We clean the floors of stations, airports and shopping centres, and we can't staff the night and midday rounds.
We need an autonomous floor-cleaning robot that sweeps, washes and vacuums hard floors among the public.

1. In one pass it sweeps a lane of at least 480 mm, washes at least 270 mm, and takes the water up again.
2. It carries 15 L of clean water, washes 2,000 m² on a fill, and runs 8 hours on a charge.
3. It cleans at 0.7 m/s or more and climbs 1:12 ramps.
4. Over everything, it is at most 770 mm long, 620 mm wide and 670 mm high, to park under our counters. It turns round in an aisle of 1.05 m.
5. It weighs at most 115 kg with water.
6. It finds its own way. It stops for people, for cabin cases 550 mm high, and before stairs.
7. Travellers will lean on it: 150 N at the top, from any side, does no damage.
8. Staff can stop it from behind with one button, which still works after any single fault. With a flat battery it can be pushed.
9. It tells passers-by what it is doing, by picture and sound.
10. It charges at our wall station. The station's two sprung contacts stand 90 mm apart and 62 mm above the floor, and push with up to 100 N together.
11. Cleaners empty the litter and dirty water, and take the washing brush out, without tools.
12. We want 150 a year at a middle price. The maker is a sheet-metal and machining shop. It can pay for a few injection moulds, for pieces up to 450 mm long, but not for larger ones.

---

**What the floor and the public ask**

I size for the full 115 kg, or 1,128 N. On a 1:12 ramp with 2% rolling drag, the wheels must push 1,128 × (0.083 + 0.02) = 116 N. A lean of 150 N at 600 mm height goes through the upper structure into the frame. Washing 2,000 m² with 15 L leaves 7.5 mL/m², so the water must be metered.

**Choosing the layout**

| Question | Chosen | Alternative | Why it loses |
|---|---|---|---|
| Steering | two driven wheels near the middle, three casters | steered front wheel, fixed axle at the rear casters' place | the brush corner swings 640 mm from that axle: a 1.28 m circle against 1.05 m |
| Axle | sprung on four posts | bolted to the frame | at a ramp's foot it hangs 280/12 × 216/496 = 10.2 mm off the floor |
| Lidar | in a gap under the shell, scanning at 394 mm | on the roof | it would scan at about 627 mm, over a 550 mm case |
| Scrubbing | transverse roller | flat discs | discs don't lift litter into a tray |
| Body | welded frame with formed skins | large moulded body | needs the tools that the brief rules out |

With the chosen axle, the farthest bristle is 459 mm from the turning centre, a circle of 918 mm.

**Keeping the wheels on the ground**

The axle slides 18 mm down and 6 mm up, and rolls 2° each way. Four springs give 119 N each as fitted. At 3.1 N/mm they still give 350 N together at the ramp's foot. The axle adds its own weight, about 12 kg by estimate, so 116 N of push needs a friction of 116/468 = 0.25.

At a ramp's crest the wheels would need 10.2 mm upward and have 6. The robot then rocks over on its drive wheels, and each carries up to 564 N. The wheel stands 30.5 mm outside the outer hub bearing, and the two bearings are 22 mm apart, so the outer one takes 564 × 52.5/22 = 1,346 N. A 6202, rated at 3.7 kN static, bears that, and the gearbox's output shaft carries no weight. Its case does take bending: the wheel stands 49 mm outside the posts, which gives 564 × 49 = 28 N m along the axle. The gearbox's maker must confirm that load.

Two 10 mm rails bridge the axle, and the post saddles back them up. With half the weight at the battery's middle, 100 mm behind the saddle, the rails see 56,400/(2 × 10 × 22²/6) = 35 MPa.

**Sweeping, scrubbing and drying**

Two 184 mm disc brushes reach 550 mm across and turn inward, feeding the roller, which also covers the 182 mm between them. Its tufts cover about 300 mm. They throw litter up a ramp into a 0.2 L tray.

Seven 0.4 mm jets wet the floor. At 0.8 m/s the dose is 0.24 m²/s × 7.5 mL/m² = 108 mL/min. The pump runs at 300 mL/min in pulses, which the jets need to spray evenly.

A bowed squeegee 452 mm wide follows, wider than the roller for the wet track of a turn. At 10 L/s its 52 × 10 mm mouth draws air at about 20 m/s.

The washing head floats on two pins, 8 mm down and 13 mm up, and scrubs under its own weight. Floor drag acts 96 mm below the lower bush, and the bushes are 28 mm apart. Their side loads add up to 7.9 times the drag. If drag is half the head's weight, the head jams from a friction of 1/(7.9 × 0.5) = 0.25. PTFE-lined bushes, at 0.15 or less, stay clear of that; plain plastic may not.

**Torque, needed and given**

- Wheels: 116/2 × 0.075 = 4.4 N m needed. The motor gives 0.36 × 26 × 0.8 = 7.5 N m, at 102 rpm or 0.8 m/s.
- Roller: 34 N (estimate) × 0.5 × 0.036 = 0.6 N m needed, 0.95 given at 600 rpm.
- Disc brushes: 1.05 N m given at 153 rpm. That overcomes 11 N of drag at the tips; the real drag is to be tested.
- Lift: (34 + 22) N × 0.027 = 1.5 N m plus friction, against 3 N m peak. Upright, the lever stands at dead centre and holds without current.

**Where the water and the dirt go**

The left tank holds the clean water and reaches round behind a clear, removable container. Dirty air rises into the container, drops its water, and leaves through a float valve to the fan. The right tank is coupled to the container, and together they take 8 L. That is what the 128 mm high layer of tanks leaves beside the clean water.

**Pieces at 150 a year**

| Pieces | Material | Process | What it asks of the shape |
|---|---|---|---|
| Frame plates, rails, saddles, tray, shell floor | mild steel S235 | laser, bending, welding | tabs in slots; posts' holes reamed after welding |
| Shell, base | ABS | vacuum forming, routing | draft of 2° and 3°, one open side |
| Tanks | HDPE | rotational moulding | 4 mm walls, round corners, oval rear column tube for shrinkage |
| Container and lid | copolyester | injection moulding | draft, even walls |
| Brush collars, tray corners; wheels | ABS; PA6-GF30 | injection moulding | draft; the wheels form on steel hubs |
| Boxes, ducts, litter tray, sensor holders | PA12 | nylon powder printing | no tool |
| Axle housing, washing head | aluminium 6063-T6 | extrusion | one section throughout |
| Columns; posts, spindles | free-cutting steel; stainless 303 | turning | threads in both ends |
| Hub carriers; drive plate | steel C45; aluminium 6061-T6 | milling | bored bearing seats |

Motors, gearboxes, bearings, casters, pump, fan, battery, sensors, computers and screen are bought.

**Seeing, stopping and speaking**

The lidar is blind to the rear quarter, so all four shell posts stand there. Two cameras under the shell's front corners see the floor about 150 mm ahead of the bristles. The screen and two speakers sit in the sloping face.

The stop button is on the rear wall, 545 mm up. One channel drops a relay, the brakes and the wheel driver's enable. The other drops a second relay and the contactor. With the brakes on the first channel alone, they stay open if it sticks, and the robot could roll down a ramp. The second must therefore also drop the gates of the MOSFETs that switch the brakes. A knob at the rear opens both brakes by cable. It locks when pulled, and if it were left so, or its cable stuck, the robot could roll down a ramp after a stop. Before each drive the motors must therefore push with 0.36 N m against the closed brakes, which hold 0.5, and the robot must stay put if a wheel turns.

**Leads that must move**

The cables to base and axle come down one slot behind the container, with a kerb against spilt water. Those to the axle hang in side bows, since a straight lead would be pulled tight over 18 mm of droop. The hose from the clean tank runs down outside the electrics.

Each plug on the main board must be coded to fit only its own socket. Alike plugs could be swapped in a repair, after the final test run, and would mix up functions.

**Building and servicing it**

1. Weld, ream and coat the frame; fit guides and columns.
2. Fit brush drives, casters, washing head and squeegee from below, then the base from above.
3. Build the axle on the bench and hang it on its posts.
4. Stack fan, tanks, tray, deck and shell.
5. Add wheels, brushes, battery, roller, litter tray and container. These come off again without opening the shell.

**Check against the brief**

1. Lanes: met, 550 mm swept and about 300 mm washed. Dryness is to be tested.
2. Water: 15 L by its drawn volume, to be confirmed by filling. The 2,000 m² takes 2.3 h without overlap, plus one stop to drain the dirty water, so an unstaffed round misses it; the cleaning result is to be tested. Run time: 43.2 V × 36 Ah/190 W = 8.2 h at the estimated mean draw. That leaves 2% in hand, so it is to be tested, and an aged battery will miss it. The draw counts 25 W for the roller. At the 0.6 N m reckoned above, the roller takes 0.6 × 62.8 = 38 W at its shaft alone, and even a new battery misses: 43.2 × 36/203 = 7.7 h. For 8 h at 80% capacity the pack needs 190 × 8/(43.2 × 0.8) = 44 Ah, about 2.3 kg more. Axle, rails and contacts hem it in, so it must grow 120 × 8/36 = 27 mm upward, and the base with it.
3. Speed: met, 0.8 m/s. Ramp: torque met, grip on wet floors to be tested; below the 0.25 needed, the axle's springs must be stiffer.
4. Size: length and width met, 688 × 550 mm including the stop button and bristles. The height is 600 mm as drawn, but 666 mm with the larger tanks and battery. The 4 mm left under the limit rest on estimates, so the tanks' volume and the mean draw must be checked before any mould is ordered. With the roller at 38 W the pack would need 203 × 8/(43.2 × 0.8) = 47 Ah and grow 120 × 11/36 = 37 mm, and the robot would miss the limit at 676 mm. The shell, with 120 mm free over the computer, must then be at least 6 mm lower and its face redrawn. Turning circle met, 918 mm.
5. Mass: met, about 101 kg with its water, or 103 kg with the larger battery, to be confirmed by weighing. Refilled on top of 15 L of dirty water it would reach 103 + 15 = 118 kg, so staff must drain it before each refill.
6. Navigation: to be tested. People and cabin cases: the lidar's scan at 394 mm meets them ahead, and stopping is to be tested. When the robot backs into its station, only two range sensors 62 mm up look behind; a safe backing speed has to be worked out from their range. Stairs: missed, and to be tested once the cameras are changed. From the point that the cameras see to the front caster there are 278 mm to stop in. With 594 N on the drive wheels and a grip of 0.25, braking alone takes 115 × 0.8²/(2 × 0.25 × 594) = 0.25 m, which leaves 0.04 s to react. The cameras must look farther ahead, at an angle to be worked out from the reaction time and the grip measured on wet floors. The camera bosses clear the lidar's scan line by only 3.5 mm.
7. Leaning: the columns meet it. Even one that took the whole push alone, 496 mm above its foot, would see 150 × 496/785 = 95 MPa, or 107 MPa at 562 mm when the robot grows to 666 mm, against over 200 MPa of yield. The shell's skin and tipping are to be tested, with the push at 666 mm.
8. Stop: missed on a ramp as the model is wired, if the first channel or the brakes' hand release sticks. With the brakes' gates on the second channel and the test before each drive, either channel alone cuts the drive and closes the brakes. On a ramp the brakes hold 2 × 0.5 × 26/0.075 = 347 N and the tyres, at a grip of 0.25, 0.25 × 594 = 149 N, against a pull of 1,128 × 0.083 = 94 N. Missed on a wet ramp if one brake itself sticks open during a drive: the other wheel's tyre holds only 0.25 × 297 = 74 N. How to hold the robot then has to be worked out. Pushing: provided. Both are to be tested with faults put in.
9. Picture and sound: provided, by a 7 inch screen and two 3 W speakers; whether they can be read and heard in a busy station is to be tested.
10. Charging: position met, 2 × 45 = 90 mm apart and 62 mm up. The 100 N push is met by the tyres' 149 N of grip. The stop button stands out 20 mm beyond the contacts, so the buyer must say how far the station's reach from the wall. Contact wear is to be tested.
11. Service without tools: met. The tray slides out and the tanks have cocks. The roller comes out after the spray tube's plug is pulled and two thumb screws are undone.
12. Price: not costed; it needs quotes and the buyer's figure. Moulds: length met, the longest injection-moulded piece is the container, about 380 mm with its tab. There are five, for container, lid, brush collar, wheel and tray corner, to be costed too, as is the tyres' rubber mould.

The main trade-off is 8 L of recovery against 15 L of clean water: staff must drain it once within a full fill. An unstaffed round can't wait for that, so the tank layer must grow to about 128 × 30/23 = 167 mm, and the robot to 639 mm, or 666 mm with the larger battery. The clean tank must stay at 15 L and give the room it gains to the dirty side, which then takes back all 15 L. The new walls between the two sides, and the container with its lid and ports, have to be worked out.

The model that follows doesn't have the cameras' new angle, the brakes on the stop's second channel, their test before each drive, the coded plugs, the larger tanks or the larger battery yet. The cameras, the stop's second channel, the brakes' test and the stop with one brake stuck hold up its release, and so do the tanks and the battery's room, since the moulds for tanks, container and base would otherwise be wrong.

design.py (build123d, millimetres) builds the pieces and their assembly, and ends with product, the parts list, where each made piece names the folder of its shop programs. Its other words: bodies: what moves as one, the first standing still; joins: how the copies of a body hold; joints: a tree, each at 0 in the pose drawn; holds_by: the pair that keeps a setting, or hand, or load; stops: copies that meet at the end of a range; couples: gears, screws, belts and cables; followers: pushed along until they touch; rolls: how it runs on the floor; springs: their two ends; cables: drawn only; order: each copy with the way it comes from, and how far; show: about six seconds of the product at work; comes_out: pulls right out; along: threaded on before the wire is fixed; pushed: stays until it is moved on; in_place: wound, tied or threaded where it sits; carries: the load of its use; yearly: how many are made in a year; spec: the ratings, loads, sizes and flows of such a product; turn: leaves its place by turning; drives: what moves each axis; tools: tool points with their payload; unit: two parts of one bought reducer or screw. Part 1 of 5:

FILE: design.py
"""Autonomous floor cleaner: two disc brushes, washing roller, suction squeegee, differential drive.

The front is -y. From the floor up: base, drive axle, tanks and container, equipment tray, sensor deck, shell.
"""

import math
from functools import cache

from build123d import *


WIDTH, HEIGHT, REAR = 490, 600, 330
SIDES = (-1, 1)
PITCH = {3: 0.5, 4: 0.7, 5: 0.8, 6: 1, 8: 1.25, 10: 1.5, 12: 1.75}  # ISO 261 coarse threads
CLEAR = {3: 3.4, 4: 4.5, 5: 5.5, 6: 6.6, 8: 9, 10: 11}  # ISO 273 medium clearance holes
COUNTERSINK = 6.8  # for ISO 10642 M3
PILOT = 2.7  # for a 3.5 thread-forming screw
SMALL_SEAT, JOURNAL = 27.99, 12.005 / 2  # K7 seat and k5 shaft for a 6001 bearing with C3 clearance
HUB_SEAT, HUB_JOURNAL = 34.99, 15.005 / 2  # the same for a 6202 bearing
ROLLER_JOURNAL = 12.01 / 2  # m5, as no screw clamps these inner rings
RELIEF = 0.02  # off a shaft's radius beyond its bearings, so that they slide up to their seat

# Welded load frame
PLATE_Z, PLATE_T, PLATE_X = 92, 12, 228
PLATE_TOP = PLATE_Z + PLATE_T
PLATE_FRONT, PLATE_GAP, PLATE_REAR = -262, (4, 152), 316
RAIL_X, RAIL_T, RAIL_Y, RAIL_TABS, RAIL_TAB_L = 146, 10, (-92, 272), (-50, 235), 40
SADDLE_Z, SADDLE_T = 126, 10
SADDLE_TOP = SADDLE_Z + SADDLE_T
COLUMN_X, COLUMN_Y, COLUMN_D = 178, (-170, 205), 20
COLUMNS = [(s * COLUMN_X, y) for s in SIDES for y in COLUMN_Y]

# Base: three tiers of one formed skin
BASE_Z, BASE_WALL, BASE_DRAFT = 76, 4, 3
BASE_X, BASE_FRONT, BASE_REAR, LOBE_R = 241, -285, 325, 62
TIER_1, TIER_2, TIER_3 = 118, SADDLE_TOP + BASE_WALL, 165
SENSOR_Z, SENSOR_X, BAR_SCREW_X, LOBE_WINDOW_X, WALL_SENSOR_Y = 96, 80, 114, 134, -128
FRONT_WINDOWS = [((0, SENSOR_Z - 1), 46, 24), *(((s * SENSOR_X, SENSOR_Z), 44, 20) for s in SIDES)]
HATCH_AT = (0, -246)
BAR_SCREW_Y = BASE_FRONT + 2  # the spot face under each screw head
BAR_EARS = [(s * 50, PLATE_FRONT + 12) for s in SIDES]
HARNESS_SLOT, HARNESS_Y, DUCT_Z = (-20, 74, 140, 166), 150, 157
BASE_WELLS, BASE_PINHOLES = [(s * 158, -128) for s in SIDES], [(s * x, y) for s in SIDES for x, y in ((142, -205), (218, -188))]

# Drive axle; x is measured from the middle
AXLE_Y, WHEEL_D, WHEEL_W, WHEEL_X, RIM_D, SPOKES, TREAD_BLOCKS = 70, 150, 48, 195, 112, 12, 20
AXLE_Z, WHEEL_ARCH = WHEEL_D / 2, WHEEL_D + 10
HOUSING_X, HOUSING_R, HOUSING_BACK, HOUSING_WALL = 66, 38, 95, 5
END_PLATE_T, NECK_L, GEARBOX_D, GEARBOX_L, NOSE_L, CARRIER_T = 12, 14, 64, 50, 16, 30
NECK_X = HOUSING_X + END_PLATE_T
GEARBOX_X = NECK_X + NECK_L
NOSE_X = GEARBOX_X + GEARBOX_L
CARRIER_X = NOSE_X + NOSE_L
HUB_BEARING_X, HUB_SPAN, HUB_BOSS_L = CARRIER_X + 3, 22, 41  # the two bearings stand so far apart
SHAFT_X, SHAFT_L, WHEEL_HUB, WHEEL_HEX, WHEEL_KEYWAY = NOSE_X + 3, 86, (6, 38), 24, (5, 9.8)
GEAR_RATIO, MOTOR_L, PUMP_Y, COUNTERBORE = 26, 34, 70, 4.5
HOUSING_BOLTS = [(z, y) for z in (-30, 30) for y in (-30, HOUSING_BACK - 8)]
LID_BOLTS = [(x, y) for x in (-54, 54) for y in (-20, 54)]
DRIVER_BOLTS, AXLE_WINDOW = [(-35, 48), (35, 48)], (-34, 34, -12, 46)
BAND_SCREWS = [(s * 57, z) for s in SIDES for z in (-18, 18)]
PUMP_BOLTS, PUMP_L, PUMP_INLET = [(-18, PUMP_Y), (18, PUMP_Y)], 56, (-7, 12)
AXLE_GROMMET = (20, 76)
POST_X, POST_SPAN, GUIDE_L = 170, 96, 30
BUMP, DROOP, AXLE_ROLL = 6, 18, 2  # the axle slides and rolls on four sprung posts; the foot of a 1:12 ramp takes 10.2 of droop
POSTS = [(s * POST_X, AXLE_Y + k * POST_SPAN / 2) for s in SIDES for k in SIDES]
BUSH_Z, BUSH_L, BUSH_FLANGE, BUSH_BOSS, BUSH_SEAT, BUFFER_T = AXLE_Z + GUIDE_L / 2, 25, 1.5, 4.5, (17.7, 16), 4
POST_Z, SPRING_Z, BUFFER_Z = AXLE_Z - GUIDE_L / 2 - DROOP, BUSH_Z + BUSH_FLANGE, BUSH_Z + BUSH_BOSS + BUMP
SPRING_WIRE, SPRING_D, SPRING_COILS, SPRING_FREE = 2.2, 23.5, 8, 73  # 119 N each as fitted, 63 N at full droop
LEAD_BOW = (295, 135)  # top and foot of the bows in the axle's leads

# Disc brushes
BRUSH_X, BRUSH_Y, BRUSH_D, COLLAR_D, COLLAR_Z, COLLAR_H = 183, -248, 184, 115, 42, 12
DRUM_D, DRUM_Z, DRUM_GAP, SPINDLE_BEARING_Z, SPINDLE_TOP, CAP_H = 112, 56, 48, 58, 126, 30
BRUSH_MOTOR_X, BRUSH_MOTOR_Y, PULLEY_Z = 92, -170, 78
MOTOR_WAY, SEAT_FLANGE, DRUM_COUNTERBORE = 44, 2, 7
CIRCLIP_T, CIRCLIP_GROOVE, DRUM_BOSS = 1.2, (29.4, 1.3), (38, 3)  # DIN 472 for a 28 bore; diameter and height of its groove and of the boss under it
SMALL_TEETH, LARGE_TEETH, BELT_PITCH = 24, 40, 3  # HTD 3M, 9 wide
BRUSH_BELT = math.hypot(BRUSH_X - BRUSH_MOTOR_X, BRUSH_Y - BRUSH_MOTOR_Y)

# Casters
CASTER_D, CASTER_TRAIL, CASTER_BLOCK, CASTER_BLOCK_Z, CASTER_BLOCK_H = 50, 18, 62, 54, 18
CASTERS = [(0, -228), (-196, 268), (196, 268)]
CASTER_BOLTS, CASTER_STEM, SPACER_SEAT = [(x, y) for x in (-23, 23) for y in (-23, 23)], 25, 2

# Washing head: it floats on two pins and scrubs under its own weight; y is measured from the roller
ROLLER_Y, ROLLER_D, ROLLER_L, HEAD_X, DRIVE_PLATE_T = -118, 72, 306, 162, 18
ROLLER_Z, HOOD_Z, HOOD_TOP, CHEEK_Z = ROLLER_D / 2, 66, 79, 16
HEAD_SINK, HEAD_RISE = 8, PLATE_Z - HOOD_TOP
ROLLER_MOTOR = (92, 57)
HEAD_BOLTS, COVER_BOLTS = [(-31, 71), (34, 72)], [(-34, 33), (64, 26)]
HEAD_PINS, PIN_D, PIN_SEAT, GUIDE_D, GUIDE_BORE = [(s * 100, 34) for s in SIDES], 10, 3, 18, 10.2
HEAD_BUSH_D, HEAD_BUSH_L, HEAD_PIN_PLAY = 12, 8, 0.15  # ISO 3547 bushes in H7 seats; the play takes up the error in the pins' spacing
ACETAL_PRESS, METAL_PRESS = 0.08, 0.03  # oversize of guides and bushes
SPRAY, SPRAY_STUB_X, STUB = (-44, 50), -50, (5, 4, 22)  # the stub: outside, bore, length
HOOD_BACK, LITTER_RAIL_Z, MAGNET_AT = 77, 23, (53, 23)

# Lift: a lever under the yoke on the head's pins raises the head by 12, and the yoke takes the squeegee along
YOKE_Z, YOKE_T, YOKE_PLAY = 136, 4, 5
LIFT_AT, LEVER_L, LEVER_NOSE, LEVER_T = (-6, -62, PLATE_TOP + 11), 27, 6, 5
SERVO_BOLTS = [(-46, -4), (-46, 26)]

# Squeegee: two bowed blades, wide enough for the wet track of a turn on the spot; it floats by itself
SQUEEGEE_X, SQUEEGEE_Z, SQUEEGEE_T = 226, 14, 12
SQUEEGEE_TOP, SQUEEGEE_RISE = SQUEEGEE_Z + SQUEEGEE_T, HEAD_RISE - YOKE_PLAY
FRONT_BLADE, REAR_BLADE, BLADE_T, BLADE_H, BLADE_GROOVE = (-2, 1050), (16, 700), 3, 20, 2.5  # y of its middle, radius
SQUEEGEE_PINS, SQUEEGEE_GUIDE_Z = [(s * 62, -14) for s in SIDES], 58
MOUTH, FUNNEL_BOLTS = (52, 10), [(-33, 0), (33, 0)]  # 10 L/s pass the mouth at 20 m/s
BLADE_SPRING = (1, 16, 8, 58)  # wire, outside, coils, free length: 8 N each as fitted

# Battery
BATTERY, BATTERY_Y, CRADLE_Z, CRADLE_T, CRADLE_X = (268, 128, 120), 236, 30, 4, 141
BATTERY_BOLTS = [(x, y) for x in (-100, 100) for y in (-40, 40)]
CRADLE_BOLTS = [(s * 156, y) for s in SIDES for y in (-48, 48)]
CONTACT_X, CONTACT_Z, CONTACT_FACE, CONTACT_T, TERMINAL_X = 45, 62, 322, 6, 125
CONTACT_BOLTS = [(s * 12, PLATE_REAR - 7) for s in SIDES]
REAR_WINDOWS, REAR_POCKET, REAR_CABLE_X = [(0, 45, 23), *((s * 92, 43, 19) for s in SIDES)], 11, 68  # x, width, height

# Tanks, container and fan. The left tank holds the clean water; the container and the right tank, coupled, take it back
TANK_Z, TANK_H, TANK_WALL, TANK_X, TANK_FRONT, TANK_REARS = 178, 128, 4, 230, -212, (325, 296)
TANK_TOP, TANK_BAND = TANK_Z + TANK_H, 18
LEFT_TANK_X, RIGHT_TANK_X, TANK_LIP, TANK_PLATE_T = -26, 124, 22, 5
TANK_ARM, SUMP_X, WELL_X, WELL_Y, WELL_DEPTH = (120, 172), -146, (170, 222), (228, 270), 40  # the left tank reaches behind the container
GUTTER = (WELL_Y[0] + 6, WELL_Y[1] - 6)  # from the left tank's keel to its well
TANK_SEAM = (LEFT_TANK_X - 63, (TANK_FRONT - 5, TANK_FRONT + 105), 6, 2)  # in the left plate, over the grip: x, ends, width, depth
FILLERS, FILLER_D = [(-150, 290), (168, 262)], 40
TANK_PORT, LEVEL_SWITCHES = 14, [(-135, 88), (-105, 36)]
OUTLET, DRAIN, DRAIN_D, WASTE_SWITCH = (-200, -25), (196, -22), 16, (150, 96)  # x, z from the tank's floor
COUPLING_X, COUPLING_Y, COUPLING_Z, COUPLING_BORE, SOCKET_HOLE = 93, 146, (20, 108), 10, 20  # water below, air above
BIN_X, BIN_Y, BIN_W, BIN_L, BIN_H, BIN_WALL, BIN_DRAFT = 55, -47, 122, 350, 124, 3, 1
LID_FOAM, LID_GAP, PORT_GAP = 3, 2, 4  # the lid's gasket free and as its clips squeeze it; the room for the ports' lip seals
LID_TOP, LID_CLIP_Y = TANK_Z + BIN_H + LID_GAP + BIN_WALL, 100
STRIP_X, STRIP_SCREW_Y, STRIP_PLAY = (BIN_X - 58, BIN_X + 58), (-150, -20, 100), 1.5
FAN_AT, RISER_AT, AIRWAY_D, RISER_D, RISER_BORE, RISER_Z = (40, -148), (26, 6), 32, 28, 25, 140
FAN_POSTS, EXHAUST, EXHAUST_SCREW = [(-48, -42), (-48, 42), (48, 42)], (-22, 2, -168, -128), (-15, -121)
CRADLE_SCREWS = [(x, y) for x in (-36, 36) for y in (-25, 160)]
HOSE_WAY = (OUTLET[0], 176)

# Equipment tray, board and sensor deck; bent sheet and plate with separate boxes and bosses
TRAY_Z, TRAY_T, TRAY_H, TRAY_RIM, CORNER = 316, 2.5, 34, 26, 56
TRAY_FLOOR = TRAY_Z + TRAY_T
TRAY_X, TRAY_Y = COLUMN_X + TRAY_RIM, (COLUMN_Y[0] - TRAY_RIM, COLUMN_Y[1] + TRAY_RIM)
PANEL_Z, PANEL_X = 20, (-40, -85, 5)  # key switch, fuse and brake release in the rear wall
LEFT_BOX, RIGHT_BOX = (-161, -35, 50, 170, 34), (161, 107, 50, 132, 52)  # x, y, width, length, height
CONTACTOR_Y, SMALL_CONVERTER_Y = 5, -72
BOARD, BOARD_Y, BOARD_Z, BOARD_T = (256, 200), 22, TRAY_Z + 10, 1.6
BOARD_HOLES = [(x, y) for x in (-120, -40, 40, 120) for y in (-92, 0, 92)]
DECK_Z, DECK_T, DECK_X, DECK_Y = 358, 8, 200, (-216, 231)
DECK_TOP = DECK_Z + DECK_T
LIDAR_Y, LIDAR_D = -150, 120
DECK_BOXES = {"Lidar box": (0, -142, 140, 84, 34), "Inertial box": (-104, -142, 56, 80, 30), "Router box": (163, -55, 54, 150, 32)}
SHELL_POSTS = [(s * 110, y) for s in SIDES for y in (-15, 200)]  # all in the lidar's blind rear quarter
RISER_HOLE, ANTENNA_HOLE = (0, 165), (161, 30)  # cable ways
DECK_EDGE_HOLES = [(s * x, y) for s in SIDES for x, y in ((100, -205), (140, -205), (190, -140), (150, 221))]

# Shell; z is measured from its rim
SHELL_Z, SHELL_WALL, SHELL_DRAFT, SHOULDER, NOSE, BOW_R = 410, 4, 2, 168, -318, 1600
SHELL_H = HEIGHT - SHELL_Z
FACE_R, FACE_LEAN, FACE_MID, PANEL_T = 700, 31, (-277, 126), 2
SPEAKER_X, SPEAKER_UP, SCREEN, SCREEN_GLASS = 130, -2, (165, 100), (158, 86)  # 7 inch panel
CAMERA_Y, CAMERA_HOLE, PINHOLE_Z = NOSE + 26, 16, 60
CAMERA_Z, NOTCH_Y, NOTCH, STEP_Y, STEP_Z, SEAM_Y, SEAM_DEPTH = 20, -228, (36, 24), 318, 75, 215, 2.5
FLOOR_Z, FLOOR_T, FLOOR_X, FLOOR_REAR = SHELL_Z + 2, 4, 237, 300
FLOOR_TOP = FLOOR_Z + FLOOR_T
SHELL_BLOCKS = [(s * 229, y) for s in SIDES for y in (-196, 278)]
POD_X, POD_Y, COMPUTER_Y, INTERFACE_Y = 180, -258, 60, -130
POD_TILT, STOP_Z, STOP_HOLE = 30, 135, 22.5  # the drop cameras see the floor 150 ahead of the bristles; the stop button stands out high on the rear wall
RIB_X, RIB_Y, RIB_H, RIB_TABS = 122, (-250, 260), 45, (-120, 140)
RIM_BOX = (96, -284, 80, 32, 14)
POD_SCREWS = [(-34, 0), (34, 0)]
COMPUTER_BOLTS = [(x, y) for x in (-50, 50) for y in (-50, 50)]  # VESA 100
SCREEN_BOLTS = [(x, y) for x in (-62, 62) for y in (-32, 32)]
SCREEN_PLATE_SCREWS = [(x, y) for x in (-88.5, 88.5) for y in (-36, 36)]

ADD, CUT, KEEP = Mode.ADD, Mode.SUBTRACT, Mode.INTERSECT
MIDDLE = [(0, 0)]
FLIP, TO_FRONT, TO_REAR = Rot(180, 0, 0), Rot(90, 0, 0), Rot(-90, 0, 0)  # turn z to -z, to -y, to +y


# Features. Each works on the part that is being built, from a to b along x, y or z.


def ring_of(count, radius, start=0):
    """Evenly spaced spots on a circle."""
    turns = [math.radians(start + k * 360 / count) for k in range(count)]
    return [(radius * math.cos(t), radius * math.sin(t)) for t in turns]


def around(centre, spots):
    return [(centre[0] + u, centre[1] + v) for u, v in spots]


def raised(sketch, a, b, mode=ADD, along="z", taper=0):
    """Extrudes a sketch. Its two axes are x, y along z; y, z along x; and x, z along y."""
    plane, way = {"z": (Plane.XY, 1), "x": (Plane.YZ, 1), "y": (Plane.XZ, -1)}[along]
    extrude(plane.offset(way * a) * sketch, amount=abs(b - a), dir=plane.z_dir * way * (1 if b > a else -1), taper=taper, mode=mode)


def panes(spots, width, height, r=0):
    with BuildSketch() as sketch:
        with Locations(*spots):
            RectangleRounded(width, height, r) if r else Rectangle(width, height)
    return sketch.sketch


def pane(u0, u1, v0, v1, r=0):
    return panes([((u0 + u1) / 2, (v0 + v1) / 2)], abs(u1 - u0), abs(v1 - v0), r)


def slots(spots, length, width, rotation=0):
    with BuildSketch() as sketch:
        with Locations(*spots):
            SlotOverall(length, width, rotation=rotation)
    return sketch.sketch


def outline(points, r=0):
    with BuildSketch() as sketch:
        Polygon(*points, align=None)
        if r:
            fillet(sketch.vertices(), r)
    return Sketch([face if face.normal_at().Z > 0 else -face for face in sketch.faces()])


def block(u0, u1, v0, v1, a, b, r=0, mode=ADD, along="z"):
    raised(pane(u0, u1, v0, v1, r), a, b, mode, along)


def rounds(spots, d, a, b, mode=ADD, along="z"):
    with BuildSketch() as sketch:
        with Locations(*spots):
            Circle(d / 2)
    raised(sketch.sketch, a, b, mode, along)


def holes(spots, d, a, b, along="z"):
    rounds(spots, d, a, b, CUT, along)


def tapped(spots, size, mouth, end, along="z"):
    """A blind thread at its major diameter, with the core hole three pitches deeper."""
    holes(spots, size, mouth, end, along)
    holes(spots, round(size - PITCH[size] + 0.01, 1), end, end + math.copysign(3 * PITCH[size], end - mouth), along)


def turned(profile, mode=ADD):
    """Revolves (radius, z) corners about z."""
    revolve(Plane.XZ * outline(profile), Axis.Z, mode=mode)


def flatted(d, across, flats=1):
    """A round with one flat (on +x) or two."""
    with BuildSketch() as sketch:
        Circle(d / 2)
        add(pane(-d / 2 if flats == 1 else -across / 2, across - d / 2 if flats == 1 else across / 2, -d, d), mode=KEEP)
    return sketch.sketch


def wrap(r0, r1, distance):
    """What a string encloses round two circles, the second at that distance along x."""
    a = math.asin((r0 - r1) / distance)
    s, c = math.sin(a), math.cos(a)
    with BuildSketch() as sketch:
        with BuildLine():
            ThreePointArc((r0 * s, r0 * c), (-r0, 0), (r0 * s, -r0 * c))
            Line((r0 * s, -r0 * c), (distance + r1 * s, -r1 * c))
            ThreePointArc((distance + r1 * s, -r1 * c), (distance + r1, 0), (distance + r1 * s, r1 * c))
            Line((distance + r1 * s, r1 * c), (r0 * s, r0 * c))
        make_face()
    return sketch.sketch


def bent(points, thickness):
    """The section of a bent sheet round its middle line; inside radius one thickness."""
    with BuildSketch() as sketch:
        with BuildLine():
            FilletPolyline(*points, radius=1.5 * thickness)
            ends = [(Vector(p), (Vector(p) - Vector(q)).normalized()) for p, q in ((points[0], points[1]), (points[-1], points[-2]))]
            offset(amount=thickness / 2)
        make_face()
        for end, way in ends:
            with Locations(end + way * thickness):
                Rectangle(2 * thickness, 2 * thickness, mode=CUT)
    return sketch.sketch


def grown(plan, amount):
    with BuildSketch() as sketch:
        add(plan)
        if amount:
            offset(amount=amount)
    return sketch.sketch


def top_edges(part):
    return part.faces().sort_by(Axis.Z)[-1].outer_wire().edges()


def sharp_corners(sketch):
    """The vertices of a sketch at which two edges meet at an angle."""
    def ways(v):
        return [e.tangent_at(k) for e in sketch.edges() for k in (0, 1) if (e.position_at(k) - Vector(v)).length < 1e-5]
    return [v for v in sketch.vertices() if ways(v)[0].cross(ways(v)[1]).length > 0.02]


def sleeve(outer, bore, length):
    with BuildPart() as part:
        rounds(MIDDLE, outer, 0, length)
        holes(MIDDLE, bore, 0, length)
    return part.part


# Load frame


def belt_angle(side):
    return math.degrees(math.atan2(BRUSH_MOTOR_Y - BRUSH_Y, side * (BRUSH_MOTOR_X - BRUSH_X)))


BRUSHES = [(s * BRUSH_X, BRUSH_Y) for s in SIDES]
BRUSH_MOTORS = [(s * BRUSH_MOTOR_X, BRUSH_MOTOR_Y) for s in SIDES]
DRUM_BOLTS = ring_of(3, 46, 60)
DRUM_SCREWS = [p for s, at in zip(SIDES, BRUSHES) for p in around(at, ring_of(3, 46, 60 + belt_angle(s)))]
GEAR_MOTOR_BOLTS = ring_of(4, 14, 45)
BRUSH_MOTOR_SCREWS = [p for at in BRUSH_MOTORS for p in around(at, GEAR_MOTOR_BOLTS)]
SEAT_BOLTS = ring_of(4, 25.5)
SEAT_SCREWS = [p for at in BRUSH_MOTORS for p in around(at, SEAT_BOLTS)]
WALL_SENSOR_SCREWS = [(s * (PLATE_X - 20), WALL_SENSOR_Y + k * 8) for s in SIDES for k in SIDES]
SPRAY_WAY, HEAD_GUIDES = (SPRAY_STUB_X, ROLLER_Y + SPRAY[0]), around((0, ROLLER_Y), HEAD_PINS)
SERVO_SCREWS = around(LIFT_AT[:2], SERVO_BOLTS)


def rail_slots(y):
    """A rail's tab lies against the outer side of its slot."""
    return panes([(s * (RAIL_X + RAIL_T + 0.2 - 8), y) for s in SIDES], 16, RAIL_TAB_L + 0.4)


def countersinks(spots, z, way):
    """way is the direction into the piece."""
    with Locations(*[Pos(x, y, z) * Rot(0 if way > 0 else 180, 0, 0) for x, y in spots]):
        Cone(COUNTERSINK / 2, CLEAR[3] / 2, (COUNTERSINK - CLEAR[3]) / 2, align=(Align.CENTER, Align.CENTER, Align.MIN), mode=CUT)


def make_front_plate():
    """Brush drives and sensors are screwed to it from below, so that they come off while the base stays on."""
    with BuildPart() as part:
        with BuildSketch():
            add(pane(-PLATE_X, PLATE_X, PLATE_FRONT, -14))
            add(pane(-186, 186, -30, PLATE_GAP[0]))
            with Locations(*BRUSHES):
                Circle(53)
            add(panes([(s * PLATE_X, WALL_SENSOR_Y) for s in SIDES], 22, 34, 2), mode=CUT)
            add(panes([(k * SENSOR_X, PLATE_FRONT) for k in (-1, 0, 1)], 34, 28, 4), mode=CUT)
            add(panes([RISER_AT], 44, 40, 8), mode=CUT)  # for the suction hose
            add(grown(pane(*EXHAUST, 3), 0.4), mode=CUT)
        extrude(amount=PLATE_T)
        raised(rail_slots(RAIL_TABS[0]), 0, PLATE_T, CUT)
        holes(BRUSHES, 22, 0, PLATE_T)
        holes(BRUSH_MOTORS, MOTOR_WAY + 0.4, 0, PLATE_T)
        holes([SPRAY_WAY], 22, 0, PLATE_T)
        holes(HEAD_GUIDES + SQUEEGEE_PINS, GUIDE_D, 0, PLATE_T)
        holes(COLUMNS[::2], CLEAR[10], 0, PLATE_T)
        holes(around(CASTERS[0], CASTER_BOLTS), CLEAR[5], 0, PLATE_T)
        holes(around(FAN_AT, FAN_POSTS) + DRUM_SCREWS, 5, 0, PLATE_T)
        holes(BAR_EARS + WALL_SENSOR_SCREWS + SERVO_SCREWS + [EXHAUST_SCREW], 4, 0, PLATE_T)
        holes(SEAT_SCREWS, 3, 0, PLATE_T)
    return part.part


def make_rear_plate():
    with BuildPart() as part:
        block(-PLATE_X, PLATE_X, PLATE_GAP[1], PLATE_REAR, 0, PLATE_T, r=8)
        block(-CRADLE_X - 1, CRADLE_X + 1, PLATE_GAP[1] - 20, PLATE_REAR - 14, 0, PLATE_T, r=4, mode=CUT)
        raised(rail_slots(RAIL_TABS[1]), 0, PLATE_T, CUT)
        raised(panes([(REAR_CABLE_X, PLATE_REAR - 14)], 16, 8, 3), 0, PLATE_T, CUT)
        holes([HOSE_WAY], 22, 0, PLATE_T)
        holes(COLUMNS[1::2], CLEAR[10], 0, PLATE_T)
        holes(around(CASTERS[1], CASTER_BOLTS) + around(CASTERS[2], CASTER_BOLTS), CLEAR[5], 0, PLATE_T)
        holes(around((0, BATTERY_Y), CRADLE_BOLTS), 5, 0, PLATE_T)
        holes(CONTACT_BOLTS, CLEAR[4], 0, PLATE_T)
    return part.part


def make_rail():
    """Bridges the axle from the front plate to the rear one. Drawn flat: x runs along the robot, y is up."""
    high = SADDLE_Z - PLATE_TOP
    with BuildPart() as part:
        raised(outline([(RAIL_Y[0], 0), (RAIL_Y[1], 0), (RAIL_Y[1], 10), (RAIL_Y[1] - 60, high), (RAIL_Y[0] + 60, high), (RAIL_Y[0], 10)]), 0, RAIL_T)
        for y in RAIL_TABS:
            block(y - RAIL_TAB_L / 2, y + RAIL_TAB_L / 2, -PLATE_T + 2, 0, 0, RAIL_T)
        block(AXLE_Y - 15, AXLE_Y + 15, high, high + SADDLE_T - 2, 0, RAIL_T)
        block(AXLE_Y - 26, AXLE_Y + 26, -20, 8, 0, RAIL_T, r=5, mode=CUT)
    return part.part


def make_saddle():
    """Carries two posts; its origin lies between them. Their holes are reamed in one jig after the frame is welded."""
    rail = RAIL_X + RAIL_T / 2 - POST_X
    with BuildPart() as part:
        block(rail - 17, 14, -POST_SPAN / 2 - 18, POST_SPAN / 2 + 18, 0, SADDLE_T, r=8)
        block(rail - RAIL_T / 2 - 0.2, rail + RAIL_T / 2 + 0.2, -15.2, 15.2, 0, SADDLE_T, mode=CUT)
        holes([(0, k * POST_SPAN / 2) for k in SIDES], 12, 0, SADDLE_T)
    return part.part


def make_column():
    length = TRAY_Z - PLATE_TOP
    with BuildPart() as part:
        rounds(MIDDLE, COLUMN_D, 0, length)
        chamfer(part.edges().filter_by(GeomType.CIRCLE), 1)
        tapped(MIDDLE, 10, 0, 22)
        tapped(MIDDLE, 10, length, length - 22)
        holes([(0, 45)], 6, -COLUMN_D / 2, COLUMN_D / 2, "x")  # holds it while its bolt is tightened
    return part.part


def make_tank_foot():
    high = TANK_Z - PLATE_TOP
    with BuildPart() as part:
        turned([(10.2, 0), (12.5, 0), (13, 0.5), (13, high - 16), (17, high - 12), (17, high - 0.5), (16.5, high), (10.2, high)])
    return part.part


def make_battery_cradle():
    half, high, reach = BATTERY[1] / 2, PLATE_Z - CRADLE_Z - CRADLE_T / 2, CRADLE_X + 23
    side = CRADLE_X - CRADLE_T / 2
    with BuildPart() as part:
        raised(bent([(-reach, high), (-side, high), (-side, CRADLE_T / 2), (side, CRADLE_T / 2), (side, high), (reach, high)], CRADLE_T), -half, half, along="y")
        holes(BATTERY_BOLTS, CLEAR[6], 0, CRADLE_T)
        holes(CRADLE_BOLTS, CLEAR[5], high - CRADLE_T, high + CRADLE_T)
        raised(panes([(x, 0) for x in (-40, 0, 40)], 10, 70, 4), 0, CRADLE_T, CUT)  # drains
    return part.part


def make_contact_carrier():
    """Insulates the two charging contacts and holds the sensors that guide the robot back to its dock. Origin: the middle of its face."""
    top, back = PLATE_Z - CONTACT_Z, -REAR_POCKET - 3
    bolts = [(s * CONTACT_X + k * 12, 0) for s in SIDES for k in SIDES]
    with BuildPart() as part:
        block(-117, 117, -17, 13, back, 0, r=3, along="y")
        block(-22, 22, -20, -5, 9, top, r=3)
        holes(around((0, -CONTACT_FACE), CONTACT_BOLTS), PILOT + 0.5, top - 16, top)
        for x, width, height in REAR_WINDOWS:
            raised(panes([(x, 0)], width, height, 3), -REAR_POCKET, 0, CUT, "y")
            holes([(x - 12, 0), (x + 12, 0)], CLEAR[3], back, 0, "y")
            holes([(x, 4)], 7, back, 0, "y")
        holes(bolts, CLEAR[3], back, 0, "y")
        holes(bolts, 6.4, back, -REAR_POCKET, "y")
        raised(slots([(s * CONTACT_X, -3) for s in SIDES], 19, 13, 90), back, 0, CUT, "y")  # the lug lies on the copper itself
    return part.part


def make_charging_contact():
    with BuildPart() as part:
        block(-20, 20, -9, 9, 0, CONTACT_T, r=3)
        holes([(-12, 0), (12, 0)], 3, 0, CONTACT_T)
        holes(MIDDLE, 5, 0, CONTACT_T)
    return part.part


# Base


def base_tiers():
    """Outline at its foot, foot and top of each tier."""
    with BuildSketch() as skirt:
        add(pane(-BASE_X, BASE_X, BRUSH_Y, BASE_REAR))
        add(pane(-BRUSH_X, BRUSH_X, BASE_FRONT, 0))
        with Locations(*BRUSHES):
            Circle(LOBE_R)
        fillet(sharp_corners(skirt), 12)
    with BuildSketch() as hump:
        add(pane(-125, 125, -208, 200, 40))
        add(pane(-164, 164, 146, 316, 22))
        fillet(sharp_corners(hump), 8)
    return [(skirt.sketch, BASE_Z, TIER_1), (pane(-192, 192, -105, 184, 18), TIER_1, TIER_2), (hump.sketch, TIER_1, TIER_3)]


@cache
def base_form(inset, below=0):
    """The base as one solid, so far inside its skin; z from its rim."""
    with BuildPart() as form:
        for plan, foot, top in base_tiers():
            sunk = below if foot == BASE_Z else 10
            with BuildPart():
                with BuildSketch() as sketch:
                    add(plan)
                    if grow := sunk * math.tan(math.radians(BASE_DRAFT)) - inset:
                        offset(amount=grow)
                raised(sketch.sketch, foot - BASE_Z - sunk, top - BASE_Z - inset, taper=BASE_DRAFT)
                fillet(faces().sort_by(Axis.Z)[-1].edges(), BASE_WALL + 3 - inset)
    return form.part


def base_openings():
    """What is routed out of each tier from above."""
    with BuildSketch() as low:
        add(panes([(s * 222.5, AXLE_Y) for s in SIDES], 60, WHEEL_ARCH, 8))
        add(panes([(s * 202, 285) for s in SIDES], 36, 30, 7))
        add(panes(BASE_WELLS, 50, 32, 7))
        with Locations(*BRUSHES):
            Circle(28)
        with Locations(HATCH_AT):
            Circle(20)
        with Locations(*COLUMNS):
            Circle(14.5)
    with BuildSketch() as middle:
        with Locations(*POSTS):
            Circle(10.5)
    with BuildSketch() as high:
        add(pane(*HARNESS_SLOT, 8))
        add(pane(40, 100, 262, 292, 8))
        with Locations(FAN_AT):
            Circle(39.5)
        with Locations(RISER_AT):
            Circle(17)
    return [(low.sketch, TIER_1), (middle.sketch, TIER_2), (high.sketch, TIER_3)]


def base_windows():
    """The sensors' windows in the front, beside the lobes and in each side."""
    level = SENSOR_Z - BASE_Z
    with BuildSketch() as front:
        for (x, z), width, height in FRONT_WINDOWS:
            add(panes([(x, z - BASE_Z)], width, height, 4))
    return front.sketch, panes([(s * LOBE_WINDOW_X, level + 2) for s in SIDES], 14, 16, 4), panes([(WALL_SENSOR_Y, level)], 24, 20, 4)


BAR_SCREWS, HUMP_SCREWS = [(s * BAR_SCREW_X, SENSOR_Z - BASE_Z) for s in SIDES], around((BIN_X, BIN_Y), CRADLE_SCREWS)


def make_base():
    front, lobes, side = base_windows()
    up = lambda z: z - BASE_Z
    with BuildPart() as part:
        add(base_form(0))
        add(base_form(BASE_WALL, 10), mode=CUT)
        for sketch, top in base_openings():
            raised(sketch, -1 if top == TIER_1 else up(top) - BASE_WALL - 1, up(top) + 1, CUT)
        holes(around(FAN_AT, FAN_POSTS), 11.5, up(TIER_3) - 6, up(TIER_3))
        holes(HUMP_SCREWS, CLEAR[4], up(TIER_3) - 6, up(TIER_3))
        holes([HOSE_WAY], 11.5, up(TIER_1) - 6, up(TIER_1))
        holes(BASE_PINHOLES, 8, up(TIER_1) - 6, up(TIER_1))
        raised(front, BASE_FRONT - 1, BASE_FRONT + 8, CUT, "y")
        raised(lobes, BASE_FRONT - 15, BASE_FRONT + 9, CUT, "y")
        holes(BAR_SCREWS, 4, BASE_FRONT, BASE_FRONT + 8, "y")
        holes(BAR_SCREWS, 8, BASE_FRONT, BAR_SCREW_Y, "y")
        for s in SIDES:
            raised(side, s * (BASE_X - 8), s * (BASE_X + 1), CUT, "x")
    return part.part


def cup_plug(hole, lip, depth, bore=0):
    """A shallow cup that sits in a hole of the base's deck; z = 0 is the deck."""
    r = hole / 2 - 0.1
    with BuildPart() as part:
        turned([(bore / 2, -depth - 2), (r - 0.5, -depth - 2), (r, -depth - 1.5), (r, 0), (lip / 2, 0), (lip / 2, 0.7), (lip / 2 - 0.8, 1.5), (r - 1.5, 1.5), (r - 2.5, 0.5), (r - 2.5, -depth), (bore / 2, -depth)])
    return part.part


def make_lobe_ring():
    return cup_plug(56, 64, 5, bore=20)


def make_hatch_plug():
    """The round recess in the deck; it is bonded in and does not open."""
    return cup_plug(40, 43, 3)


def make_harness_kerb():
    """Bonded round the base's slot: spilt water runs off the hump and not down the cables."""
    with BuildPart() as part:
        raised(grown(pane(*HARNESS_SLOT, 8), 3), 0, 12)
        raised(grown(pane(*HARNESS_SLOT, 8), -0.3), -2, 0)
        raised(grown(pane(*HARNESS_SLOT, 8), -2), -2, 12, CUT)
    return part.part


def make_sensor_bar():
    """Holds the three front sensors behind the base's windows. Origin: its back, level with them."""
    front, top = BASE_FRONT + 6.5 - PLATE_FRONT, PLATE_Z - SENSOR_Z
    with BuildPart() as part:
        block(-122, 122, -16, 15, front, -0.5, r=3, along="y")
        raised(panes([(x, 7) for x, _ in BAR_EARS], 20, 26, 4), top - 4, top)
        rounds([(s * BAR_SCREW_X, 0) for s in SIDES], 8, front - 1.2, front, along="y")
        for (x, z), width, height in FRONT_WINDOWS:
            raised(panes([(x, z - SENSOR_Z)], width - 1.6, height - 1.6, 3), front, -3.5, CUT, "y")
            holes([(x - 12, z - SENSOR_Z), (x + 12, z - SENSOR_Z)], CLEAR[3], -3.5, 0, "y")
            holes([(x, z - SENSOR_Z + 4)], 7, -3.5, 0, "y")
        holes(around((0, -PLATE_FRONT), BAR_EARS), CLEAR[4], top - 4, top)
        holes([(s * BAR_SCREW_X, 0) for s in SIDES], PILOT, front - 1.2, -3, "y")
    return part.part


def make_caster_block():
    half = CASTER_BLOCK / 2
    with BuildPart() as part:
        block(-half, half, -half, half, 0, CASTER_BLOCK_H, r=3)
        holes(MIDDLE, 42, 0, 6)
        holes(MIDDLE, 10.5, 6, CASTER_BLOCK_H)
        holes(CASTER_BOLTS, 5, 0, CASTER_BLOCK_H)
        holes(CASTER_BOLTS, 10.2, CASTER_BLOCK_H - SPACER_SEAT, CASTER_BLOCK_H)  # seats for the spacers
        holes([(s * 23, 6) for s in SIDES], 4, -half, -half + 2, "y")
    return part.part


# Disc brushes


def make_brush_drum():
    """Houses two 6001 bearings between a shoulder and a circlip; the belt leaves through the gap in its rim. Its wide screw holes let it shift 1 mm each way to set the belt."""
    high, seat, r = PLATE_Z - DRUM_Z, SPINDLE_BEARING_Z + 16 - DRUM_Z, DRUM_D / 2
    boss, low, under = DRUM_BOSS[0] / 2, -DRUM_BOSS[1], SPINDLE_BEARING_Z - DRUM_Z
    with BuildPart() as part:
        turned([(14.8, low), (boss - 0.5, low), (boss, low + 0.5), (boss, 0), (r - 1, 0), (r, 1), (r, high - 0.5), (r - 0.5, high), (40, high), (40, seat + 3), (11.5, seat + 3), (11.5, seat),
                (SMALL_SEAT / 2, seat), (SMALL_SEAT / 2, low + 0.8)])
        holes(MIDDLE, CIRCLIP_GROOVE[0], under - CIRCLIP_GROOVE[1], under)
        block(0, r + 1, -DRUM_GAP / 2, DRUM_GAP / 2, seat + 3, high, mode=CUT)
        holes(DRUM_BOLTS, 7, 0, high)
        holes(DRUM_BOLTS, 13, 0, DRUM_COUNTERBORE)
    return part.part


def make_motor_seat():
    """Carries a brush motor, which is drawn out downward with it. z = 0 is the plate's underside."""
    r = MOTOR_WAY / 2
    with BuildPart() as part:
        turned([(9.1, 0), (19.3, 0), (19.3, -SEAT_FLANGE), (29.5, -SEAT_FLANGE), (29.5, 0), (r, 0), (r, PLATE_T - 0.8), (r - 0.8, PLATE_T), (9.1, PLATE_T)])
        for spots, z in ((GEAR_MOTOR_BOLTS, 0), (SEAT_BOLTS, -SEAT_FLANGE)):
            holes(spots, CLEAR[3], z, PLATE_T)
            countersinks(spots, z, 1)
    return part.part


def make_brush_spindle():
    shoulder, length = SPINDLE_BEARING_Z - COLLAR_Z, SPINDLE_TOP - COLLAR_Z
    with BuildPart() as part:
        turned([(0, 0), (7.5, 0), (8, 0.5), (8, shoulder), (JOURNAL, shoulder), (JOURNAL, shoulder + 16), (6 - RELIEF, shoulder + 16.5), (6 - RELIEF, length - 0.5), (5.5, length), (0, length)])
        raised(panes([(-8.5, 0), (8.5, 0)], 4, 20), 0, COLLAR_H + 1, CUT)  # drive flats
        block(5, 7, -7, 7, PULLEY_Z - 3 - COLLAR_Z, length, mode=CUT)  # flat for the pulley
        tapped(MIDDLE, 6, 0, 15)
        tapped(MIDDLE, 6, length, length - 15)
    return part.part


def make_cap():
    """The flanged knob on each spindle and each post."""
    with BuildPart() as part:
        turned([(3.3, 0), (8.7, 0), (9, 0.3), (9, BASE_WALL + 0.2), (17, BASE_WALL + 0.2), (17, 8), (16, 9), (8, 9), (8, 17), (12, 17), (12, CAP_H - 1), (11, CAP_H), (5.5, CAP_H), (5.5, CAP_H - 7), (3.3, CAP_H - 7)])
    return part.part


BRISTLE_SCREWS = ring_of(3, 32)


def make_brush_collar():
    """A moulding; the bristle ring sits in its underside."""
    r = COLLAR_D / 2
    with BuildPart() as part:
        turned([(0, 5), (54.3, 5), (54.4, 0), (r - 0.8, 0), (r, 0.8), (r - 0.2, COLLAR_H - 0.8), (r - 1, COLLAR_H), (54.4, COLLAR_H), (54.3, 8), (0, 8)])
        for root, tip in ((5, -4), (8, COLLAR_H)):
            loft([Plane.XY.offset(root) * flatted(22.6, 19.4, 2), Plane.XY.offset(tip) * flatted(22.3, 19.1, 2)])
        with Locations(*[(x, y, 8) for x, y in BRISTLE_SCREWS]):
            Cone(3.9, 3.75, COLLAR_H - 8, align=(Align.CENTER, Align.CENTER, Align.MIN))
        loft([flatted(16.15, 13.15, 2), Plane.XY.offset(COLLAR_H) * flatted(16.4, 13.4, 2)], mode=CUT)
        holes(MIDDLE, CLEAR[6], -4, 0)
        holes(BRISTLE_SCREWS, PILOT, 5, COLLAR_H)
    return part.part


# Drive axle. Round pieces are drawn along z, outward.

MOTOR_BOLTS, GEARBOX_BOLTS, HUB_BOLTS = ring_of(4, 26.5), ring_of(4, 17, 45), ring_of(4, 22, 45)


def housing_section():
    """Outline and bore of the extruded housing, as (y, z)."""
    def octagon(r, back, cut):
        return [(-r + cut, -r), (back - cut, -r), (back, -r + cut), (back, r - cut), (back - cut, r), (-r + cut, r), (-r, r - cut), (-r, -r + cut)]
    return octagon(HOUSING_R, HOUSING_BACK, 4), octagon(HOUSING_R - HOUSING_WALL, HOUSING_BACK - HOUSING_WALL, 15)


def make_axle_housing():
    outside, bore = housing_section()
    inner = HOUSING_R - HOUSING_WALL
    with BuildPart() as part:
        raised(outline(outside), -HOUSING_X, HOUSING_X, along="x")
        raised(outline(bore), -HOUSING_X, HOUSING_X, CUT, "x")
        block(-48, 48, -HOUSING_R - 1, -HOUSING_R + 1.5, -HOUSING_R, HOUSING_R, mode=CUT)  # leaves a band at each end
        block(*AXLE_WINDOW, inner - 1, HOUSING_R, r=8, mode=CUT)  # over the driver's sockets and the brakes' levers
        holes([AXLE_GROMMET], 20, inner - 16, HOUSING_R)
        holes(LID_BOLTS, 4, inner - 4, HOUSING_R)
        holes(DRIVER_BOLTS, CLEAR[4], -HOUSING_R, -inner)
        holes([(0, 0), (-40, 70), (40, 70)], CLEAR[4], -HOUSING_R, -inner)  # drains
        holes(BAND_SCREWS, 3, -HOUSING_R, -inner + 2, "y")
        for s in SIDES:
            tapped([(y, z) for z, y in HOUSING_BOLTS], 5, s * HOUSING_X, s * (HOUSING_X - 16), "x")
    return part.part


def make_axle_lid():
    with BuildPart() as part:
        block(-62, 62, -30, 62, 20, 27, r=7)
        block(-42, 42, -22, 50, 0, 20, r=10)
        rounds(LID_BOLTS, 12, 0, 20)
        block(*AXLE_WINDOW, 0, 20, r=8, mode=CUT)
        block(-42, 42, -20, 52, 25.5, 27, r=6, mode=CUT)
        block(-28, 34, -10, 20, 24.5, 27, r=6, mode=CUT)
        raised(panes([(-16.5, 10), (16.5, 10)], 29, 14, 4), -23, -16, CUT, "y")
        holes(LID_BOLTS, CLEAR[4], 0, 27)
        holes(LID_BOLTS, 8, 25, 27)
    return part.part


def make_end_plate():
    half, front = HOUSING_R + 3, -HOUSING_R - 4
    with BuildPart() as part:
        block(-half, half, front, HOUSING_BACK + 4, 0, END_PLATE_T, r=2)
        holes(MIDDLE, 22, 0, END_PLATE_T)
        holes(MOTOR_BOLTS, 4, 0, END_PLATE_T)
        holes(GEARBOX_BOLTS + PUMP_BOLTS, CLEAR[4], 0, END_PLATE_T)
        holes(GEARBOX_BOLTS + PUMP_BOLTS, 8, 0, COUNTERBORE)
        holes(HOUSING_BOLTS, CLEAR[5], 0, END_PLATE_T)
        holes(HOUSING_BOLTS, 9.5, END_PLATE_T - 5.5, END_PLATE_T)
        block(-24, 24, 2.5, END_PLATE_T - 2.5, front, front + 2.5, r=3, mode=CUT, along="y")
        holes([(s * 32, END_PLATE_T / 2) for s in SIDES], 5, front, front + 3, "y")
    return part.part

def make_gearbox_neck():
    with BuildPart() as part:
        turned([(8, -2), (10.6, -2), (10.95, -1.6), (10.95, 0), (22.5, 0), (23, 0.5), (23, NECK_L - 0.5), (22.5, NECK_L), (10.95, NECK_L), (10.95, NECK_L + 1.6), (10.6, NECK_L + 2), (8, NECK_L + 2)])
        holes(GEARBOX_BOLTS, CLEAR[4], 0, NECK_L)
    return part.part


def make_gearbox_nose():
    """Centres the hub carrier on the gearbox; its spigot holds the bearings in."""
    with BuildPart() as part:
        turned([(16.5, 0), (26.5, 0), (27, 0.5), (27, NOSE_L - 0.5), (26.5, NOSE_L), (17.45, NOSE_L), (17.45, NOSE_L + 2.5), (16.95, NOSE_L + 3), (15, NOSE_L + 3), (15, 2.5), (16.05, 2.5), (16.05, 0.45)])
        holes(HUB_BOLTS, CLEAR[4], 0, NOSE_L)
        holes([(0, NOSE_L / 2 + 0.5)], 10, -28, 28, "x")
        holes([(0, NOSE_L / 2 + 0.5)], 10, -28, 28, "y")
    return part.part


def make_hub_carrier():
    """Two 6202 bearings and a 20 x 30 x 4 seal in its bore, a bush for a post in each arm."""
    seat = HUB_BOSS_L - 5
    with BuildPart() as part:
        with BuildSketch() as sketch:
            Circle(27.5)
            Rectangle(GUIDE_L, POST_SPAN + 26)
            fillet([v for v in sketch.vertices() if abs(v.Y) > 30], 5)
            fillet(sharp_corners(sketch), 8.5)
        extrude(amount=CARRIER_T)
        rounds(MIDDLE, 55, CARRIER_T, HUB_BOSS_L)
        turned([(0, 0), (HUB_SEAT / 2 + 0.5, 0), (HUB_SEAT / 2, 0.5), (HUB_SEAT / 2, seat), (15, seat), (15, HUB_BOSS_L), (0, HUB_BOSS_L)], CUT)
        holes(HUB_BOLTS, CLEAR[4], 0, HUB_BOSS_L)
        holes(HUB_BOLTS, 7.5, HUB_BOSS_L - COUNTERBORE, HUB_BOSS_L)
        raised(slots([(k * POST_SPAN / 2, POST_X - CARRIER_X) for k in SIDES], *BUSH_SEAT, 90), -GUIDE_L / 2, GUIDE_L / 2, CUT, "x")
    return part.part


def make_outer_race_spacer():
    return sleeve(34.9, 30, HUB_SPAN - 11)


def make_inner_race_spacer():
    return sleeve(19.5, 15.1, HUB_SPAN - 11)


def make_post_bush():
    """Its bore is close along the robot and oblong across it, so that one wheel can rise alone. z = 0 is the top of the carrier."""
    with BuildPart() as part:
        raised(slots(MIDDLE, *(size + 0.08 for size in BUSH_SEAT)), -BUSH_L, 0)
        rounds(MIDDLE, 24, 0, BUSH_FLANGE)
        rounds(MIDDLE, 18.6, BUSH_FLANGE, BUSH_BOSS)  # centres the spring
        raised(slots(MIDDLE, 13.9, 12.2), -BUSH_L, BUSH_BOSS, CUT)
    return part.part


KEY_AT, KEY_L = 71.5, 25  # DIN 6885 A 5 x 5 x 25


def key_outline():
    return slots([(0, KEY_AT)], KEY_L, 5, 90)


def make_wheel_shaft():
    """From bar that comes quenched and tempered to 600 MPa yield."""
    shoulder = HUB_BEARING_X - SHAFT_X
    seat = shoulder + HUB_SPAN + 11
    with BuildPart() as part:
        turned([(6.5, 0), (10, 0), (10.5, 0.5), (10.5, shoulder), (HUB_JOURNAL, shoulder), (HUB_JOURNAL, seat), (7.5 - RELIEF, seat + 0.5), (7.5 - RELIEF, SHAFT_L - 0.8), (6.7, SHAFT_L),
                (0, SHAFT_L), (0, 14), (6, 14), (6, 0.5)])
        with BuildSketch() as slot:
            with Locations((0, 4)):
                SlotOverall(20, 4, rotation=90)
        raised(slot.sketch, 5, 11, CUT, "x")  # takes the gearbox's key
        raised(key_outline(), 4.5, 8, CUT, "x")
        tapped(MIDDLE, 6, SHAFT_L, SHAFT_L - 15)
    return part.part


def make_wheel_spacer():
    length = WHEEL_X + WHEEL_HUB[0] - HUB_BEARING_X - HUB_SPAN - 11
    with BuildPart() as part:
        turned([(7.6, 0), (9.2, 0), (10, 0.8), (10, length - 0.5), (9.5, length), (7.6, length)])
    return part.part


RIM_DRAFT = 0.45  # over the wheel's width


def make_wheel_hub():
    """The wheel is moulded on its hexagon and into its groove; key, spacer and end screw bear on steel only. z as in the wheel."""
    with BuildPart() as part:
        with BuildSketch(Plane.XY.offset(WHEEL_HUB[0])):
            RegularPolygon(WHEEL_HEX / 2, 6, major_radius=False)
        extrude(amount=WHEEL_HUB[1] - WHEEL_HUB[0])
        turned([(11.8, 15), (15, 15), (15, 18), (11.8, 18)], CUT)
        holes(MIDDLE, 15, *WHEEL_HUB)
        block(0, WHEEL_KEYWAY[1], -WHEEL_KEYWAY[0] / 2, WHEEL_KEYWAY[0] / 2, *WHEEL_HUB, mode=CUT)  # DIN 6885 keyway
    return part.part


def make_wheel():
    """A moulding on a steel hub: web and rim, with spokes on both sides of the web."""
    rim, web, hub = RIM_D / 2, (WHEEL_W / 2 - 2, WHEEL_W / 2 + 2), make_wheel_hub()
    with BuildPart() as part:
        turned([(11, WHEEL_HUB[0] + 2), (15.9, WHEEL_HUB[0] + 2), (16.1, web[0]), (rim - 4.3, web[0]), (rim - 4, 0), (rim, 0), (rim - RIM_DRAFT, WHEEL_W), (rim - 2, WHEEL_W), (rim - 4, WHEEL_W - 2), (rim - 4.3, web[1]),
                (19, web[1]), (18.6, WHEEL_W), (15.4, WHEEL_W), (15, web[1]), (11, web[1])])
        for inner, root, tip in ((15, web[0], WHEEL_HUB[0] + 3), (17, web[1], WHEEL_W - 3)):
            with BuildSketch() as spokes:
                with PolarLocations((rim - 3 + inner) / 2, SPOKES):
                    Rectangle(rim - 3 - inner, 3)
            raised(spokes.sketch, root, tip, taper=1)
        add(hub, mode=CUT)
    return part.part


def make_tyre():
    """Two rows of blocks, staggered, so that each mould half draws its own grooves."""
    r, half, bore = WHEEL_D / 2, WHEEL_W / 2, RIM_D / 2 + 0.05
    with BuildPart() as part:
        turned([(bore, -half), (r - 3, -half), (r, -half + 3), (r, half - 3), (r - 3, half), (bore - RIM_DRAFT, half)])
        for way, start in ((1, 4.5), (-1, 4.5 + 180 / TREAD_BLOCKS)):
            with BuildSketch():
                with PolarLocations(r, TREAD_BLOCKS, start):
                    Rectangle(4.4, 3)
            extrude(amount=way * half, mode=CUT)
    return part.part


def make_post():
    """Its spigot fits the saddle's reamed hole; a pin in the cross hole holds it while its screws are tightened."""
    guide, top = BUFFER_Z + BUFFER_T - POST_Z, SADDLE_Z - POST_Z
    with BuildPart() as part:
        turned([(0, 0), (5.3, 0), (5.98, 0.7), (5.98, guide), (9, guide), (9, top), (5.98, top), (5.98, top + 8.5), (5.5, top + 9), (0, top + 9)])
        tapped(MIDDLE, 6, 0, 13)
        tapped(MIDDLE, 6, top + 9, top - 5)
        holes([(0, guide + 6)], 5, -9, 9, "x")
    return part.part


def make_spring():
    return sleeve(SPRING_D, SPRING_D - 2 * SPRING_WIRE, SADDLE_Z - SPRING_Z)


# Washing head and its lift


def litter_rail(play=0):
    """The T on the litter tray's back, or its slot with so much room."""
    with BuildSketch() as sketch:
        add(pane(HOOD_BACK - 1, HOOD_BACK + 3, LITTER_RAIL_Z - 1.7 - play, LITTER_RAIL_Z + 1.7 + play))
        add(pane(HOOD_BACK + 2.4 - play, HOOD_BACK + 4.6 + play, LITTER_RAIL_Z - 4.1 - play, LITTER_RAIL_Z + 4.1 + play))
    return sketch.sketch


def head_section():
    """One extruded profile: the hood over spray bar, roller and litter tray. It is thick where the cheeks and the pins are screwed to it."""
    outside = [(-53, 25), (-53, 54), (-46, 61), (-37, 61), (-37, 76), (-22, 76), (-20, 78), (25, 78), (25, HOOD_TOP), (43, HOOD_TOP), (43, 69), (HOOD_BACK + 7, 35), (HOOD_BACK + 7, CHEEK_Z)]
    inside = [(-50, 25), (-50, 53), (-45, 58), (-36, 58), (-19, 75), (21, 75), (26, HOOD_Z), (42, HOOD_Z), (HOOD_BACK, 37), (HOOD_BACK, CHEEK_Z)]
    with BuildSketch() as sketch:
        add(outline(outside + inside[::-1]))
        add(litter_rail(0.4), mode=CUT)
    return sketch.sketch


def make_washing_head():
    """Origin: the floor under the roller."""
    with BuildPart() as part:
        raised(head_section(), -HEAD_X, HEAD_X, along="x")
        holes(HEAD_PINS, PIN_D, HOOD_TOP - PIN_SEAT, HOOD_TOP)
        holes(HEAD_PINS, CLEAR[5], HOOD_Z, HOOD_TOP)
        holes([(SPRAY_STUB_X, SPRAY[0])], CLEAR[5], SPRAY[1], HOOD_Z)
        for s in SIDES:
            tapped(HEAD_BOLTS, 5, s * HEAD_X, s * (HEAD_X - 20), "x")
    return part.part


def guide_pin(length, collar=0, play=2 * RELIEF):
    """Tapped at both ends; its foot sits in a seat, or has a collar that ends its way up."""
    r, seat = (PIN_D - play) / 2, PIN_D / 2 - RELIEF
    foot = [(6, 0), (6.5, 0.5), (6.5, collar), (r, collar)] if collar else [(seat - 0.5, 0), (seat, 0.5), (seat, PIN_SEAT - 0.5), (r, PIN_SEAT)]
    with BuildPart() as part:
        turned([(0, 0), *foot, (r, length - 0.5), (r - 0.5, length), (0, length)])
        tapped(MIDDLE, 5, 0, 13)
        tapped(MIDDLE, 5, length, length - 13)
    return part.part


def pin_guide(low, high, flange, hole=GUIDE_BORE, press=ACETAL_PRESS):
    """Pressed into the front plate up to its flange; z is measured from the plate's underside."""
    r, bore = (GUIDE_D + press) / 2, hole / 2
    with BuildPart() as part:
        turned([(bore + 0.5, low), (r - 0.6, low), (r, low + 0.6), (r, flange), (12, flange), (12, flange + 3), (r, flange + 3), (r, high - 0.6), (r - 0.6, high), (bore + 0.5, high), (bore, high - 0.5), (bore, low + 0.5)])
    return part.part


def make_head_pin():
    return guide_pin(YOKE_Z - HOOD_TOP + PIN_SEAT, play=HEAD_PIN_PLAY)


def make_head_guide():
    """Takes a PTFE-lined bush in each end, so that the pin slides although roller and lever push beside it."""
    return pin_guide(0, YOKE_Z - HEAD_SINK - PLATE_Z, PLATE_T, HEAD_BUSH_D, METAL_PRESS)


def make_lift_yoke():
    """Joins the head's pins above the plate; the squeegee's pins pass freely through its arms."""
    half = [(110, -94), (110, -74), (73, -44), (73, -3), (51, -3), (51, -18)]
    with BuildPart() as part:
        raised(outline(half + [(-x, y) for x, y in half[::-1]], 5), 0, YOKE_T)
        holes(HEAD_GUIDES, CLEAR[5], 0, YOKE_T)
        holes(SQUEEGEE_PINS, PIN_D + 2, 0, YOKE_T)
    return part.part


def make_lift_lever():
    """Upright it stands at dead centre, and holds the head without current."""
    with BuildPart() as part:
        raised(wrap(8, LEVER_NOSE, LEVER_L), 0, LEVER_T)
        raised(flatted(8.2, 6.7, 2), 0, LEVER_T, CUT)
    return part.part


RAMP, LIP = Pos(26, 7) * Rot(0, 0, 45), (-5, 13, -3.2, -1.2)  # the ramp's foot, x up its face; the lip's section in it


def make_litter_tray():
    """The roller throws litter up the ramp and into it: 0.2 L. It slides out to the left on its T, and a magnet keeps it in."""
    end, back, top = HEAD_X - 0.5, HOOD_BACK - 0.4, 34
    with BuildPart() as part:
        raised(outline([(26, 7), (back, 7), (back, top), (53, top)]), -end, end, along="x")
        raised(outline([(34.5, 9), (back - 2, 9), (back - 2, top), (47, top), (47, 28), (50, 24.5)]), 2 - end, end - 5, CUT, "x")
        raised(litter_rail(), -end, end, along="x")
        raised(grown(RAMP * pane(*LIP), 0.1), -end, end, CUT, "x")
        block(58, 61, 10, 32, -end - 16, -end, along="x")  # pull tab
        holes([MAGNET_AT], 10.2, HEAD_X - 3, end, "x")
        holes([(x, 62) for x in range(-140, 141, 35)], 3, 7, 9)  # let the water through to the squeegee
    return part.part
